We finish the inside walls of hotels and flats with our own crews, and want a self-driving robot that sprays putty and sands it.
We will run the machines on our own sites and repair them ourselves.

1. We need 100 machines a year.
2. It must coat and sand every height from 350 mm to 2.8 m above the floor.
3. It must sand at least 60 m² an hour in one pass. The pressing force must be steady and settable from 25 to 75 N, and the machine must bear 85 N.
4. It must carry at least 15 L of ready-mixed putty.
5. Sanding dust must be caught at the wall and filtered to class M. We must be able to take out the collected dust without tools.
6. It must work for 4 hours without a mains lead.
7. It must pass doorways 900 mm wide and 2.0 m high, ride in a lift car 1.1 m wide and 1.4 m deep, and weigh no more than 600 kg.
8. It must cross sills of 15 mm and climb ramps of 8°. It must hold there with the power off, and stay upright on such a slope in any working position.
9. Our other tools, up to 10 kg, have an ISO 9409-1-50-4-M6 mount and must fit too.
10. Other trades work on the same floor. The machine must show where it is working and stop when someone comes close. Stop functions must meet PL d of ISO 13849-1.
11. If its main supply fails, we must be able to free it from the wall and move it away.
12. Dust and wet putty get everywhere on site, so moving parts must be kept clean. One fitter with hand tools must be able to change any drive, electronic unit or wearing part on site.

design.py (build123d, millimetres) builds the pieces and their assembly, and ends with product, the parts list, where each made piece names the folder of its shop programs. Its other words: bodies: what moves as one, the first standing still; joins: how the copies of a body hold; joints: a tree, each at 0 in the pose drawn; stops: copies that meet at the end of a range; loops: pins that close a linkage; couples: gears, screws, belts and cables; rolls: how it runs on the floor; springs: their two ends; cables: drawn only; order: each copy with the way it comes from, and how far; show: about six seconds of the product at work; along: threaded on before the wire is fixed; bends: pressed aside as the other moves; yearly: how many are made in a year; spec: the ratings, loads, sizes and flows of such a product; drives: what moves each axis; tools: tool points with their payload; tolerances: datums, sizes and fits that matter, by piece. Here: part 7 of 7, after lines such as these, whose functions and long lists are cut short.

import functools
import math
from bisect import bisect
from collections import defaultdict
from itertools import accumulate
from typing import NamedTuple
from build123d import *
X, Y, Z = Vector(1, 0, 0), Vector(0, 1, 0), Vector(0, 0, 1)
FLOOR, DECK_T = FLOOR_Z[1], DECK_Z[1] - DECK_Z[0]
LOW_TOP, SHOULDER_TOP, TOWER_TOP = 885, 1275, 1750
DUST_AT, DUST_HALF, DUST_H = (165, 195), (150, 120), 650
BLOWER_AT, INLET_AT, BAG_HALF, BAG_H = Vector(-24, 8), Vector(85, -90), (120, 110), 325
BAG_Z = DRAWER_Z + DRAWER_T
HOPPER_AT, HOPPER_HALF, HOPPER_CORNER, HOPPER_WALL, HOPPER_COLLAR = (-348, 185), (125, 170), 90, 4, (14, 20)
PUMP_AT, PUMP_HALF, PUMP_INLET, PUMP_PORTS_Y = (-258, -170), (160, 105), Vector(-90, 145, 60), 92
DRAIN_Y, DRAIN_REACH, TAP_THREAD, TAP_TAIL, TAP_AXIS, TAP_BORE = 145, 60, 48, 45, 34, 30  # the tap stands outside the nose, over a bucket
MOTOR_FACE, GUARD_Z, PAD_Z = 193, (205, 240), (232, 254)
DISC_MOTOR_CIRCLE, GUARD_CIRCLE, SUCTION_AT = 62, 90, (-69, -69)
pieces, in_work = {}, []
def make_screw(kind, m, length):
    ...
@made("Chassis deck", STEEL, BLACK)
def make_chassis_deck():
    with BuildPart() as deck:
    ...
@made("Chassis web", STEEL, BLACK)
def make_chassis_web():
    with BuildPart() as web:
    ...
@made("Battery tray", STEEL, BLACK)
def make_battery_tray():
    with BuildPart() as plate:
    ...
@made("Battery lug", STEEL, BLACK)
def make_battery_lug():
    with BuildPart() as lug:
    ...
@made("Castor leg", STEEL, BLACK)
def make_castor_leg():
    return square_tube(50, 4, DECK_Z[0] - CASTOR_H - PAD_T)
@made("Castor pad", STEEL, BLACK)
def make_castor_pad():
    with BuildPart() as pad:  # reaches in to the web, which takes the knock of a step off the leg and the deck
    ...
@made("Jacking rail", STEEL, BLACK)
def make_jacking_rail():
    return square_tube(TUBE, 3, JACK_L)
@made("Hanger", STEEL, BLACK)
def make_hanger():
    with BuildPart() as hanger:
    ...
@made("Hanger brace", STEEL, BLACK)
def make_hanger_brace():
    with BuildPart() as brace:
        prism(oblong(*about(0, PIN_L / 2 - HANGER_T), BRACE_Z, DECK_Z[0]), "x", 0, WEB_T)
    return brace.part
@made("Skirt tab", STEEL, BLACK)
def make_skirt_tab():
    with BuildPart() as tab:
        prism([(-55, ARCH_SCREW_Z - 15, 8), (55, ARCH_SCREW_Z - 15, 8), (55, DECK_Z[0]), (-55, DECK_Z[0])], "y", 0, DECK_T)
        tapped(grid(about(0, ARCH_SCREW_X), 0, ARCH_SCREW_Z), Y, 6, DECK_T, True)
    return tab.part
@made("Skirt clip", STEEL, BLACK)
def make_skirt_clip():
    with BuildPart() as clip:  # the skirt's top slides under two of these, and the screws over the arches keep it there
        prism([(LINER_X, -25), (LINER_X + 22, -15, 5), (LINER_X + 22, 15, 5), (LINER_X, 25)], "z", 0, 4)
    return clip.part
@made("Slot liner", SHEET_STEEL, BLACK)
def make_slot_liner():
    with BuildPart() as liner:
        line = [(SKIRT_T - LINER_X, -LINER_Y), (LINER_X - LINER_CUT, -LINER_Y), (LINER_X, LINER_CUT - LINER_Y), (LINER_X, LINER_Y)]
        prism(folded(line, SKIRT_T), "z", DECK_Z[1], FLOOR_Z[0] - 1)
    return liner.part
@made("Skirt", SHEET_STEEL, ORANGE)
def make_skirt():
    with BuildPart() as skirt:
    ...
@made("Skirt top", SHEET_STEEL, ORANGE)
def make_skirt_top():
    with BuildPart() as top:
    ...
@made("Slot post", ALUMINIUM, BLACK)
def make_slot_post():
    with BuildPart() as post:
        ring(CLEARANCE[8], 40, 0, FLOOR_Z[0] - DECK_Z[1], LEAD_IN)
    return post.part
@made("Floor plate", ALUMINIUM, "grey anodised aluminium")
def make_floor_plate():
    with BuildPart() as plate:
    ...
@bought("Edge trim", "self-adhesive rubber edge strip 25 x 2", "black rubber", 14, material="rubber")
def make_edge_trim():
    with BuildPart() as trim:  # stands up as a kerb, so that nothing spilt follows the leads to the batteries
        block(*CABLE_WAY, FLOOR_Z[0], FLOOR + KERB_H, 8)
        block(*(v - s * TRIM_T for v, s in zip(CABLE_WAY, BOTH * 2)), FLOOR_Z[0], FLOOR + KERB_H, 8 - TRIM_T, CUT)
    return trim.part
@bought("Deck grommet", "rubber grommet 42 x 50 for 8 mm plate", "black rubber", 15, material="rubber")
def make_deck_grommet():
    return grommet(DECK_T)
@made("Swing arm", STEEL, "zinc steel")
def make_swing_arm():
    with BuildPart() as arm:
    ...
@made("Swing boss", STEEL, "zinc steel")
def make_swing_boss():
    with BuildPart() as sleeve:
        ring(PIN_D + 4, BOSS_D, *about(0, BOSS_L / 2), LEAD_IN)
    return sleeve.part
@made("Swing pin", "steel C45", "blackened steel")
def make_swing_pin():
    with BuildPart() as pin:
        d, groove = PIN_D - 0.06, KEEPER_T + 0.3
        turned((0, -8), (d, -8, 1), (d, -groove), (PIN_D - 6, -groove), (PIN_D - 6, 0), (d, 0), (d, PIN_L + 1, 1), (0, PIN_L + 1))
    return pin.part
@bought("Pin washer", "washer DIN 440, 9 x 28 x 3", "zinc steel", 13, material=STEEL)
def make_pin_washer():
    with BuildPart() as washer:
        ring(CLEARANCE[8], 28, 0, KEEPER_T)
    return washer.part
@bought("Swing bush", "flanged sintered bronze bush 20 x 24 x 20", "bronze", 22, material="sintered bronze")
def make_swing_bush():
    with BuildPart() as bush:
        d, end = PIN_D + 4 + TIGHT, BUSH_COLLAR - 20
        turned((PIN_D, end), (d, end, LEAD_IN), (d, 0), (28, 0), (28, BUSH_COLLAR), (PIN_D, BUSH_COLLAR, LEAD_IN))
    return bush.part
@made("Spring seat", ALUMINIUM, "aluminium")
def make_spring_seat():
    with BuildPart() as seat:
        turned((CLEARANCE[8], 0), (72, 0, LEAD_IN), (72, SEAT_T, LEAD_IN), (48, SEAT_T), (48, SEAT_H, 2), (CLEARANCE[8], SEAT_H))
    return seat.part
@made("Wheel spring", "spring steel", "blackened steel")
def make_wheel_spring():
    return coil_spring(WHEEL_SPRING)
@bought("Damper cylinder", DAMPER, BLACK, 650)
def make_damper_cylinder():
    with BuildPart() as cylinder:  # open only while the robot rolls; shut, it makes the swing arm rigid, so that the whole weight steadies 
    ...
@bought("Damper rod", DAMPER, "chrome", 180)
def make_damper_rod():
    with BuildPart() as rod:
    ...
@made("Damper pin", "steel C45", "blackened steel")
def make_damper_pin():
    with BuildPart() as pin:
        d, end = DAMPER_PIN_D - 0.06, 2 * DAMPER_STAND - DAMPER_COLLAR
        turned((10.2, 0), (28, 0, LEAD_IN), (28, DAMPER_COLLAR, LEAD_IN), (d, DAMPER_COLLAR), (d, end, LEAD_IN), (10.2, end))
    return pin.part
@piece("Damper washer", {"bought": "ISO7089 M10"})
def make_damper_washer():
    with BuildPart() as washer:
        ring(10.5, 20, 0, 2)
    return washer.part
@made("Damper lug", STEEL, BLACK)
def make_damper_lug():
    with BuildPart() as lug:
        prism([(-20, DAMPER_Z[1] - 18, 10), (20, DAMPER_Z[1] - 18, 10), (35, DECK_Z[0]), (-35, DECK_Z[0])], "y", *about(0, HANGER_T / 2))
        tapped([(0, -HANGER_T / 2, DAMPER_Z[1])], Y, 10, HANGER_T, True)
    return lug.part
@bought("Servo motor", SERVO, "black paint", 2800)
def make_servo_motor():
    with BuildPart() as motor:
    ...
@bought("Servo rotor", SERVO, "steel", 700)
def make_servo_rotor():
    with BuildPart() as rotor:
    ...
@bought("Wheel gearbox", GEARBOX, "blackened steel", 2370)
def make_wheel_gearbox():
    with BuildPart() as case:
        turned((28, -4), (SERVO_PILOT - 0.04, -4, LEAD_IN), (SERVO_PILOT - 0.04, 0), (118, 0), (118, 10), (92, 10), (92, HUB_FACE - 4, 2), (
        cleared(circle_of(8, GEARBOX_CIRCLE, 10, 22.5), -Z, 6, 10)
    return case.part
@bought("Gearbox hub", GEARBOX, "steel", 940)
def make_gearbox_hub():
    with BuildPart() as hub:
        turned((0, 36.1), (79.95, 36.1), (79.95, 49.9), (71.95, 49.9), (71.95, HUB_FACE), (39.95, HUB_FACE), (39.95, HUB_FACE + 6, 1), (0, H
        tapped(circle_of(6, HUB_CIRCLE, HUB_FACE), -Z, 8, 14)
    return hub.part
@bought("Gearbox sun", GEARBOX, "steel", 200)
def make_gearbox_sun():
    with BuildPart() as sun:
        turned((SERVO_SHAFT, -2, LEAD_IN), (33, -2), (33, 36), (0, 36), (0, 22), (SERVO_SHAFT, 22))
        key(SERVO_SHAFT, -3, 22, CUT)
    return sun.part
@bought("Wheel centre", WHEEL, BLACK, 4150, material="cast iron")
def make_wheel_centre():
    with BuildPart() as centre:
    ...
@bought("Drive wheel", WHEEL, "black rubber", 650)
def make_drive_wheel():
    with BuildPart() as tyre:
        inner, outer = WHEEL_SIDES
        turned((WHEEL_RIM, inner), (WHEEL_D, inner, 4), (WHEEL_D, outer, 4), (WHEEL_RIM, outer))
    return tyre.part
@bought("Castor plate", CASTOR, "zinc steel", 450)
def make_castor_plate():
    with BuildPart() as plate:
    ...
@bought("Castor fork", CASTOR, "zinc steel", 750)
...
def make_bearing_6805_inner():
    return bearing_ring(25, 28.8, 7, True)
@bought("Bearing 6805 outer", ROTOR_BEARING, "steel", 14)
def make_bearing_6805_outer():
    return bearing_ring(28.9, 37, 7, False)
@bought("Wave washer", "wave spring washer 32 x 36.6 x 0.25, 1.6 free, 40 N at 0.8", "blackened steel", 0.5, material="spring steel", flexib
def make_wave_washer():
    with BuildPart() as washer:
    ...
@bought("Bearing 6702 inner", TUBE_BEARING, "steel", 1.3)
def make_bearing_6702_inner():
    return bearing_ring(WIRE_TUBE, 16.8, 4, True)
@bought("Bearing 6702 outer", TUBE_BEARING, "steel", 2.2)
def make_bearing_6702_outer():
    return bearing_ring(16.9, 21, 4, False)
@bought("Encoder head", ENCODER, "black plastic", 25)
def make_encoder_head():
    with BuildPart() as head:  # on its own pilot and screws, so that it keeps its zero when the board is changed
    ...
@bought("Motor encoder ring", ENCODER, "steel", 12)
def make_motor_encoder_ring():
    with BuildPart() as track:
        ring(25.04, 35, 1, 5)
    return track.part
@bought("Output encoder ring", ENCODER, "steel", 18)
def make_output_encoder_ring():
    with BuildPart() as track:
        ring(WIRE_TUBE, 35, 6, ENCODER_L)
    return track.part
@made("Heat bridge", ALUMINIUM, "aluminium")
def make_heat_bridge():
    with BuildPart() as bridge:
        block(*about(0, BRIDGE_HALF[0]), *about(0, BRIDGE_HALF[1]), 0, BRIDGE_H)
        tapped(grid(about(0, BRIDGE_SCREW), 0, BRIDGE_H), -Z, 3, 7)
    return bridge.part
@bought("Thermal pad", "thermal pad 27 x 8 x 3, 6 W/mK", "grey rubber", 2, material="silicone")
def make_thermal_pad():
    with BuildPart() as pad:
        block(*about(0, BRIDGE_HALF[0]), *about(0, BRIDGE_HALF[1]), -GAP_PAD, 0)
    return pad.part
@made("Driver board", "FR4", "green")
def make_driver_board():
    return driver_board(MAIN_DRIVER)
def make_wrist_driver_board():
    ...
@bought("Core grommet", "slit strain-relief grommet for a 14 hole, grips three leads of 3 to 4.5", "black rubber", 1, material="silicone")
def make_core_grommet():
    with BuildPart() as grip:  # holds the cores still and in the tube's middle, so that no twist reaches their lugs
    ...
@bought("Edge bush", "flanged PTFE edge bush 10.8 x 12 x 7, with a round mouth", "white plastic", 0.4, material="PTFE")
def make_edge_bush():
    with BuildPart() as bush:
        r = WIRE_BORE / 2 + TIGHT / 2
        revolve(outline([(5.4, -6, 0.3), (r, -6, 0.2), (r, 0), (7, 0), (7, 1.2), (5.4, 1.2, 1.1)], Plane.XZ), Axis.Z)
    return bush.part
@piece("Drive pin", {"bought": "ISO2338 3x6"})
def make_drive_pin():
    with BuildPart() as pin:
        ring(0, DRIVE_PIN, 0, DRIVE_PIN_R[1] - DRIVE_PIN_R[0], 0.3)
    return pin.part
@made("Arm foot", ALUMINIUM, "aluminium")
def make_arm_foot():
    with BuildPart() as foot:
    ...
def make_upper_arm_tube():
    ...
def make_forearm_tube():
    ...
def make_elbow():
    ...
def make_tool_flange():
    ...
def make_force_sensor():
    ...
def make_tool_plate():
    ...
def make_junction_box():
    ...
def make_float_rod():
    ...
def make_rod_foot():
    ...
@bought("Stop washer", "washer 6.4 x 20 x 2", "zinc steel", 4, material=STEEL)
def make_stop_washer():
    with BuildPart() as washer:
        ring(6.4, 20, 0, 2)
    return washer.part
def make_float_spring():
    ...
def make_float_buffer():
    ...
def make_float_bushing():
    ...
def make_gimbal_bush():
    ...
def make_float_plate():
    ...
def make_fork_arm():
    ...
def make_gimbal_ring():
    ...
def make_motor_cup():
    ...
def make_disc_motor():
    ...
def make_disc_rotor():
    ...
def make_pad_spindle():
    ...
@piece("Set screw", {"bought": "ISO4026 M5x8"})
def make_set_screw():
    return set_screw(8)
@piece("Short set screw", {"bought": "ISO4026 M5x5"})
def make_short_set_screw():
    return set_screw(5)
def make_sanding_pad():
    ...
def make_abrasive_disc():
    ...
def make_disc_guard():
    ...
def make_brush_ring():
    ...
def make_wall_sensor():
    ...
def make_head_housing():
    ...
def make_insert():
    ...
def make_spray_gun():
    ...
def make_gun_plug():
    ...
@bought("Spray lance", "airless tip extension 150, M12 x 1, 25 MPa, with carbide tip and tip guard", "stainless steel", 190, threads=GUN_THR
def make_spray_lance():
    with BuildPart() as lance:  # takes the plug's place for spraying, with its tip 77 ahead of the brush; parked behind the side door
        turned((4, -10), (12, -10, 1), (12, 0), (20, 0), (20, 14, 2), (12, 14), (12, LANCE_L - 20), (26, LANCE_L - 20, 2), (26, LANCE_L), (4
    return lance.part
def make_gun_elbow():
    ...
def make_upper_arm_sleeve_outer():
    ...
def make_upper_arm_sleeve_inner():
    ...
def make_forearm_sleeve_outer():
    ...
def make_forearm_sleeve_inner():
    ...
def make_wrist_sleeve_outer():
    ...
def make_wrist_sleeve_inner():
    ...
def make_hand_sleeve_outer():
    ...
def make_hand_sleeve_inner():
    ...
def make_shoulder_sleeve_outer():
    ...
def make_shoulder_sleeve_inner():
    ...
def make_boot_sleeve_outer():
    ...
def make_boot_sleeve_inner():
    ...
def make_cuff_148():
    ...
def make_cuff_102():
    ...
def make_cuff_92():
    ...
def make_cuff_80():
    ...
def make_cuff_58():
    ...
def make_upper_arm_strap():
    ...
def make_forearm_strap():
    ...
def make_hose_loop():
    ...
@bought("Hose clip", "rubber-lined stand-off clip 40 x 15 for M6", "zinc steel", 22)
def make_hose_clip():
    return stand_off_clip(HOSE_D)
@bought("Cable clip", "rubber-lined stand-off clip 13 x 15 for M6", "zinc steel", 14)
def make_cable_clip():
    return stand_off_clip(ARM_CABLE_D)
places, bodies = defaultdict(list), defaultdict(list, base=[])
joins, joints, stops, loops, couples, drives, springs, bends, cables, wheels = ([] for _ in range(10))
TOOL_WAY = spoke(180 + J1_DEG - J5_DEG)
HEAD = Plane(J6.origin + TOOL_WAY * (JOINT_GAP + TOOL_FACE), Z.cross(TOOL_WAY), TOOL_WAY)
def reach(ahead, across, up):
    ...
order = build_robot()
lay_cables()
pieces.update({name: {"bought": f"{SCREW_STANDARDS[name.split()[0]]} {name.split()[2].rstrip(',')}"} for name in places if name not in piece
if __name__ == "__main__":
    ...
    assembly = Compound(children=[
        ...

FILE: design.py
        *[place * make_upper_arm_tube() for place in places["Upper arm tube"]],  # Upper arm tube
        *[place * make_rotor_shaft_25() for place in places["Rotor shaft 25"]],  # Rotor shaft 25
        *[place * make_rotor_25() for place in places["Rotor 25"]],  # Rotor 25
        *[place * make_motor_can_25() for place in places["Motor can 25"]],  # Motor can 25
        *[place * make_stator_25() for place in places["Stator 25"]],  # Stator 25
        *[place * make_bearing_shield_25() for place in places["Bearing shield 25"]],  # Bearing shield 25
        *[place * make_reducer_25() for place in places["Reducer 25"]],  # Reducer 25
        *[place * make_flexspline_25() for place in places["Flexspline 25"]],  # Flexspline 25
        *[place * make_wave_generator_25() for place in places["Wave generator 25"]],  # Wave generator 25
        *[place * make_brake_25() for place in places["Brake 25"]],  # Brake 25
        *[place * make_brake_disc_25() for place in places["Brake disc 25"]],  # Brake disc 25
        *[place * make_housing_25() for place in places["Housing 25"]],  # Housing 25
        *[place * make_screw("Cap", 5, 25) for place in places["Cap screw M5x25, thread lock"]],  # Cap screw M5x25, thread lock
        *[place * make_lip_seal_25() for place in places["Lip seal 25"]],  # Lip seal 25
        *[place * make_output_flange_25() for place in places["Output flange 25"]],  # Output flange 25
        *[place * make_wire_tube_25() for place in places["Wire tube 25"]],  # Wire tube 25
        *[place * make_joint_cap_25() for place in places["Joint cap 25"]],  # Joint cap 25
        *[place * make_cap_ring_25() for place in places["Cap ring 25"]],  # Cap ring 25
        *[place * make_elbow() for place in places["Elbow"]],  # Elbow
        *[place * make_forearm_tube() for place in places["Forearm tube"]],  # Forearm tube
        *[place * make_screw("Sunk", 5, 12) for place in places["Sunk screw M5x12, thread lock"]],  # Sunk screw M5x12, thread lock
        *[place * make_rotor_shaft_17() for place in places["Rotor shaft 17"]],  # Rotor shaft 17
        *[place * make_rotor_17() for place in places["Rotor 17"]],  # Rotor 17
        *[place * make_motor_can_17() for place in places["Motor can 17"]],  # Motor can 17
        *[place * make_stator_17() for place in places["Stator 17"]],  # Stator 17
        *[place * make_bearing_shield_17() for place in places["Bearing shield 17"]],  # Bearing shield 17
        *[place * make_reducer_17() for place in places["Reducer 17"]],  # Reducer 17
        *[place * make_flexspline_17() for place in places["Flexspline 17"]],  # Flexspline 17
        *[place * make_wave_generator_17() for place in places["Wave generator 17"]],  # Wave generator 17
        *[place * make_brake_17() for place in places["Brake 17"]],  # Brake 17
        *[place * make_brake_disc_17() for place in places["Brake disc 17"]],  # Brake disc 17
        *[place * make_housing_17() for place in places["Housing 17"]],  # Housing 17
        *[place * make_lip_seal_17() for place in places["Lip seal 17"]],  # Lip seal 17
        *[place * make_output_flange_17() for place in places["Output flange 17"]],  # Output flange 17
        *[place * make_wire_tube_17() for place in places["Wire tube 17"]],  # Wire tube 17
        *[place * make_screw("Cap", 5, 20) for place in places["Cap screw M5x20, thread lock"]],  # Cap screw M5x20, thread lock
        *[place * make_wrist_driver_board() for place in places["Wrist driver board"]],  # Wrist driver board
        *[place * make_joint_cap_17() for place in places["Joint cap 17"]],  # Joint cap 17
        *[place * make_cap_ring_17() for place in places["Cap ring 17"]],  # Cap ring 17
        *[place * make_tool_flange() for place in places["Tool flange"]],  # Tool flange
        *[place * make_force_sensor() for place in places["Force sensor"]],  # Force sensor
        *[place * make_tool_plate() for place in places["Tool plate"]],  # Tool plate
        *[place * make_head_housing() for place in places["Head housing"]],  # Head housing
        *[place * make_insert() for place in places["Insert"]],  # Insert
        *[place * make_wall_sensor() for place in places["Wall sensor"]],  # Wall sensor
        *[place * make_screw("Cap", 4, 12) for place in places["Cap screw M4x12, thread lock"]],  # Cap screw M4x12, thread lock
        *[place * make_junction_box() for place in places["Junction box"]],  # Junction box
        *[place * make_spray_gun() for place in places["Spray gun"]],  # Spray gun
        *[place * make_gun_plug() for place in places["Gun plug"]],  # Gun plug
        *[place * make_gun_elbow() for place in places["Gun elbow"]],  # Gun elbow
        *[place * make_motor_cup() for place in places["Motor cup"]],  # Motor cup
        *[place * make_disc_motor() for place in places["Disc motor"]],  # Disc motor
        *[place * make_disc_rotor() for place in places["Disc rotor"]],  # Disc rotor
        *[place * make_screw("Sunk", 5, 20) for place in places["Sunk screw M5x20, thread lock"]],  # Sunk screw M5x20, thread lock
        *[place * make_gimbal_ring() for place in places["Gimbal ring"]],  # Gimbal ring
        *[place * make_gimbal_bush() for place in places["Gimbal bush"]],  # Gimbal bush
        *[place * make_float_plate() for place in places["Float plate"]],  # Float plate
        *[place * make_float_bushing() for place in places["Float bushing"]],  # Float bushing
        *[place * make_float_buffer() for place in places["Float buffer"]],  # Float buffer
        *[place * make_fork_arm() for place in places["Fork arm"]],  # Fork arm
        *[place * make_screw("Sunk", 5, 16) for place in places["Sunk screw M5x16, thread lock"]],  # Sunk screw M5x16, thread lock
        *[place * make_rod_foot() for place in places["Rod foot"]],  # Rod foot
        *[place * make_float_rod() for place in places["Float rod"]],  # Float rod
        *[place * make_float_spring() for place in places["Float spring"]],  # Float spring
        *[place * make_pad_spindle() for place in places["Pad spindle"]],  # Pad spindle
        *[place * make_disc_guard() for place in places["Disc guard"]],  # Disc guard
        *[place * make_sanding_pad() for place in places["Sanding pad"]],  # Sanding pad
        *[place * make_abrasive_disc() for place in places["Abrasive disc"]],  # Abrasive disc
        *[place * make_brush_ring() for place in places["Brush ring"]],  # Brush ring
        *[place * make_cuff_102() for place in places["Cuff 102"]],  # Cuff 102
        *[place * make_boot_sleeve_inner() for place in places["Boot sleeve inner"]],  # Boot sleeve inner
        *[place * make_boot_sleeve_outer() for place in places["Boot sleeve outer"]],  # Boot sleeve outer
        *[place * make_cuff_148() for place in places["Cuff 148"]],  # Cuff 148
        *[place * make_shoulder_sleeve_inner() for place in places["Shoulder sleeve inner"]],  # Shoulder sleeve inner
        *[place * make_shoulder_sleeve_outer() for place in places["Shoulder sleeve outer"]],  # Shoulder sleeve outer
        *[place * make_cuff_80() for place in places["Cuff 80"]],  # Cuff 80
        *[place * make_upper_arm_sleeve_inner() for place in places["Upper arm sleeve inner"]],  # Upper arm sleeve inner
        *[place * make_upper_arm_sleeve_outer() for place in places["Upper arm sleeve outer"]],  # Upper arm sleeve outer
        *[place * make_upper_arm_strap() for place in places["Upper arm strap"]],  # Upper arm strap
        *[place * make_cuff_58() for place in places["Cuff 58"]],  # Cuff 58
        *[place * make_forearm_sleeve_inner() for place in places["Forearm sleeve inner"]],  # Forearm sleeve inner
        *[place * make_forearm_sleeve_outer() for place in places["Forearm sleeve outer"]],  # Forearm sleeve outer
        *[place * make_forearm_strap() for place in places["Forearm strap"]],  # Forearm strap
        *[place * make_cuff_92() for place in places["Cuff 92"]],  # Cuff 92
        *[place * make_wrist_sleeve_inner() for place in places["Wrist sleeve inner"]],  # Wrist sleeve inner
        *[place * make_wrist_sleeve_outer() for place in places["Wrist sleeve outer"]],  # Wrist sleeve outer
        *[place * make_hand_sleeve_inner() for place in places["Hand sleeve inner"]],  # Hand sleeve inner
        *[place * make_hand_sleeve_outer() for place in places["Hand sleeve outer"]],  # Hand sleeve outer
        *[place * make_hose_loop() for place in places["Hose loop"]],  # Hose loop
    ])

# Supply rails and leads
#   48 V, 125 A: two LiFePO4 packs, each with its own 80 A fuse and contactor > main fuse > two contactors in series > fused distribution block, whose minus bar leads back to the packs
#     the isolator opens both packs' contactors, by a wired loop through the base controller's terminals and the packs' 5 mm cables
#     charge socket: its own 50 A fuse, and a relay that closes on the charger's pilot; converter: its own 10 A fuse, ahead of the contactors
#     each wheel and the lift: servo drive 20 A, 60 A peak, with brake output and encoder input; one 9 mm hybrid cable; the screw's brake and the limit sensors on the lift's drive
#     J1 to J6, 55 A with all at rated torque and speed: arm controller 60 A > 13 mm bus cable (48 V and CAN FD) > screw terminals on a fused driver board in each joint,
#       with plugs for brake, thermistor and both encoders. J1 to J3: 18 A, 30 A peak, a ring lug on an M3 terminal for each phase; J4 to J6: 5 A, 8 A peak, a three-way motor plug
#     force sensor: the end of the arm's bus
#     disc motor: disc drive 20 A > brake relay > 9 mm tool cable with the three phases > the head's junction box
#     pump 25 A and blower 12 A: their own drives, each with a 9 mm supply cable and a 5 mm control cable from the base controller
#   24 V, 10 A: converter > computer, router (both scanners' scans), base controller (four side and two nose rangers), safety controller, IO board (lamps, projectors, sounder, gun valve)
#     the IO board's plugs: supply JST VH, CAN three-way XH, safety contact four-way XH, gun valve Micro-Fit; lamps, projectors and sounder two-way XH with one pin-out
#     the head's signals: junction box > 7 mm cable of 16 cores > tool terminals > converter (the wall sensors' 24 V), base controller (their three outputs), IO board (gun valve), disc drive (Hall lines, thermistor)
#     both dampers' valves: two outputs of the safety controller, on only while the base rolls with under 3 degrees of heel
#   Brake release without drive power, 24 V, 3 A: rescue battery, which the converter keeps charged > hold-to-run button > selector, one axis at a time
#     wheels, lift: through the release diodes, which keep it off the drives' own outputs, to the brake terminals; the lift sinks slowly on its drive's dynamic brake
#     J1 to J6, with the link held up: through the rescue converter's 48 V and a core of its own in the bus cable to the joint's board, where it opens the brake without the controller
#   Stop circuit: stop button, door switches and scanners > safety controller, which takes speed and mode from the base controller and the drives, and switches the scanners' fields by them
#     at once: the gun valve's supply is cut, the brake relay drops and stops the disc within a second, and the drives ramp down (stop category 1)
#     after the ramp: safe torque off, both contactors open, all brakes close, the dampers lock, and the pump's dump valve opens
#     the scanners' fields are what keeps hands from the disc and the arm
product = {
    "name": "Wall spraying and sanding robot for building sites",
    "yearly": 100,
    "pieces": pieces,
    "bodies": dict(bodies),
    "joins": joins,
    "joints": joints,
    "stops": stops,
    "loops": loops,
    "couples": couples,
    "springs": springs,
    "bends": bends,
    "drives": drives,
    "tools": [{"on": "Tool flange-1", "at": list(HEAD.origin), "payload_kg": 3}],  # the arm's 10 kg less the 7 kg head that is drawn
    "rolls": {"along": [1, 0, 0], "wheels": wheels},
    "cables": cables,
    "tolerances": {"together": [["Mast upright", "Mast foot"], ["Mast upright", "Mast head"]]},  # a reamer goes through each dowel's two holes once the frame is set true
    "order": order,
    "show": [
        {"light": True, "seconds": 0.3},
        {"move": {"roll": -250, **reach(-60, 0, -330)}, "seconds": 1.2},
        {"move": {**reach(150, 0, -330), "float": -8, "disc": 720}, "seconds": 0.8},
        {"move": {**reach(150, 0, 0), "lift": 400, "disc": 3600}, "seconds": 1.6},
        {"move": {**reach(150, 200, 0), "J6": 25, "disc": 5040}, "seconds": 0.8},
        {"move": {**reach(150, 200, -330), "lift": 0, "disc": 7920}, "seconds": 1.6},
        {"move": {"roll": 0, **reach(0, 0, 0), "J6": 0, "float": 0, "disc": 8640}, "seconds": 1},
    ],
    "spec": {
        "grams": 483000,
        "volts": 48, "watts": 1400, "run_hours": 4, "mates": [["Tool flange-1", "PCD 50"]],
        "loads": [{"on": "Sanding pad-1", "newtons": 85, "way": list(-TOOL_WAY)}],
        "flows": [  # through the made pieces; hoses, bag, filter, blower, pump and gun are open as sold
            {"of": "air", "in": list(HEAD.from_local_coords((0, 80, GUARD_Z[1] - 12))), "out": list(HEAD.from_local_coords((*SUCTION_AT, GUARD_Z[0] - 30))), "bore": 12},
            {"of": "air", "in": list(Vector(*DUST_AT, FLOOR + LID_Z + INLET_H - 5) + INLET_AT), "out": [*DUST_AT, FLOOR + BAG_Z + BAG_H / 2], "bore": 30},
            {"of": "putty", "in": [*HOPPER_AT, LOW_TOP - 30], "out": [HOPPER_AT[0], HOPPER_AT[1] - ELBOW_REACH + 5, FLOOR + PUMP_INLET.Z], "bore": 30},
            {"of": "putty", "in": list(TAP.from_local_coords(Z * (5 - TAP_TAIL))), "out": list(TAP.from_local_coords((0, -50, TAP_AXIS))), "open": {"drain tap": 90}, "shut": {"drain tap": 0}, "bore": 25},
        ],
    },
}
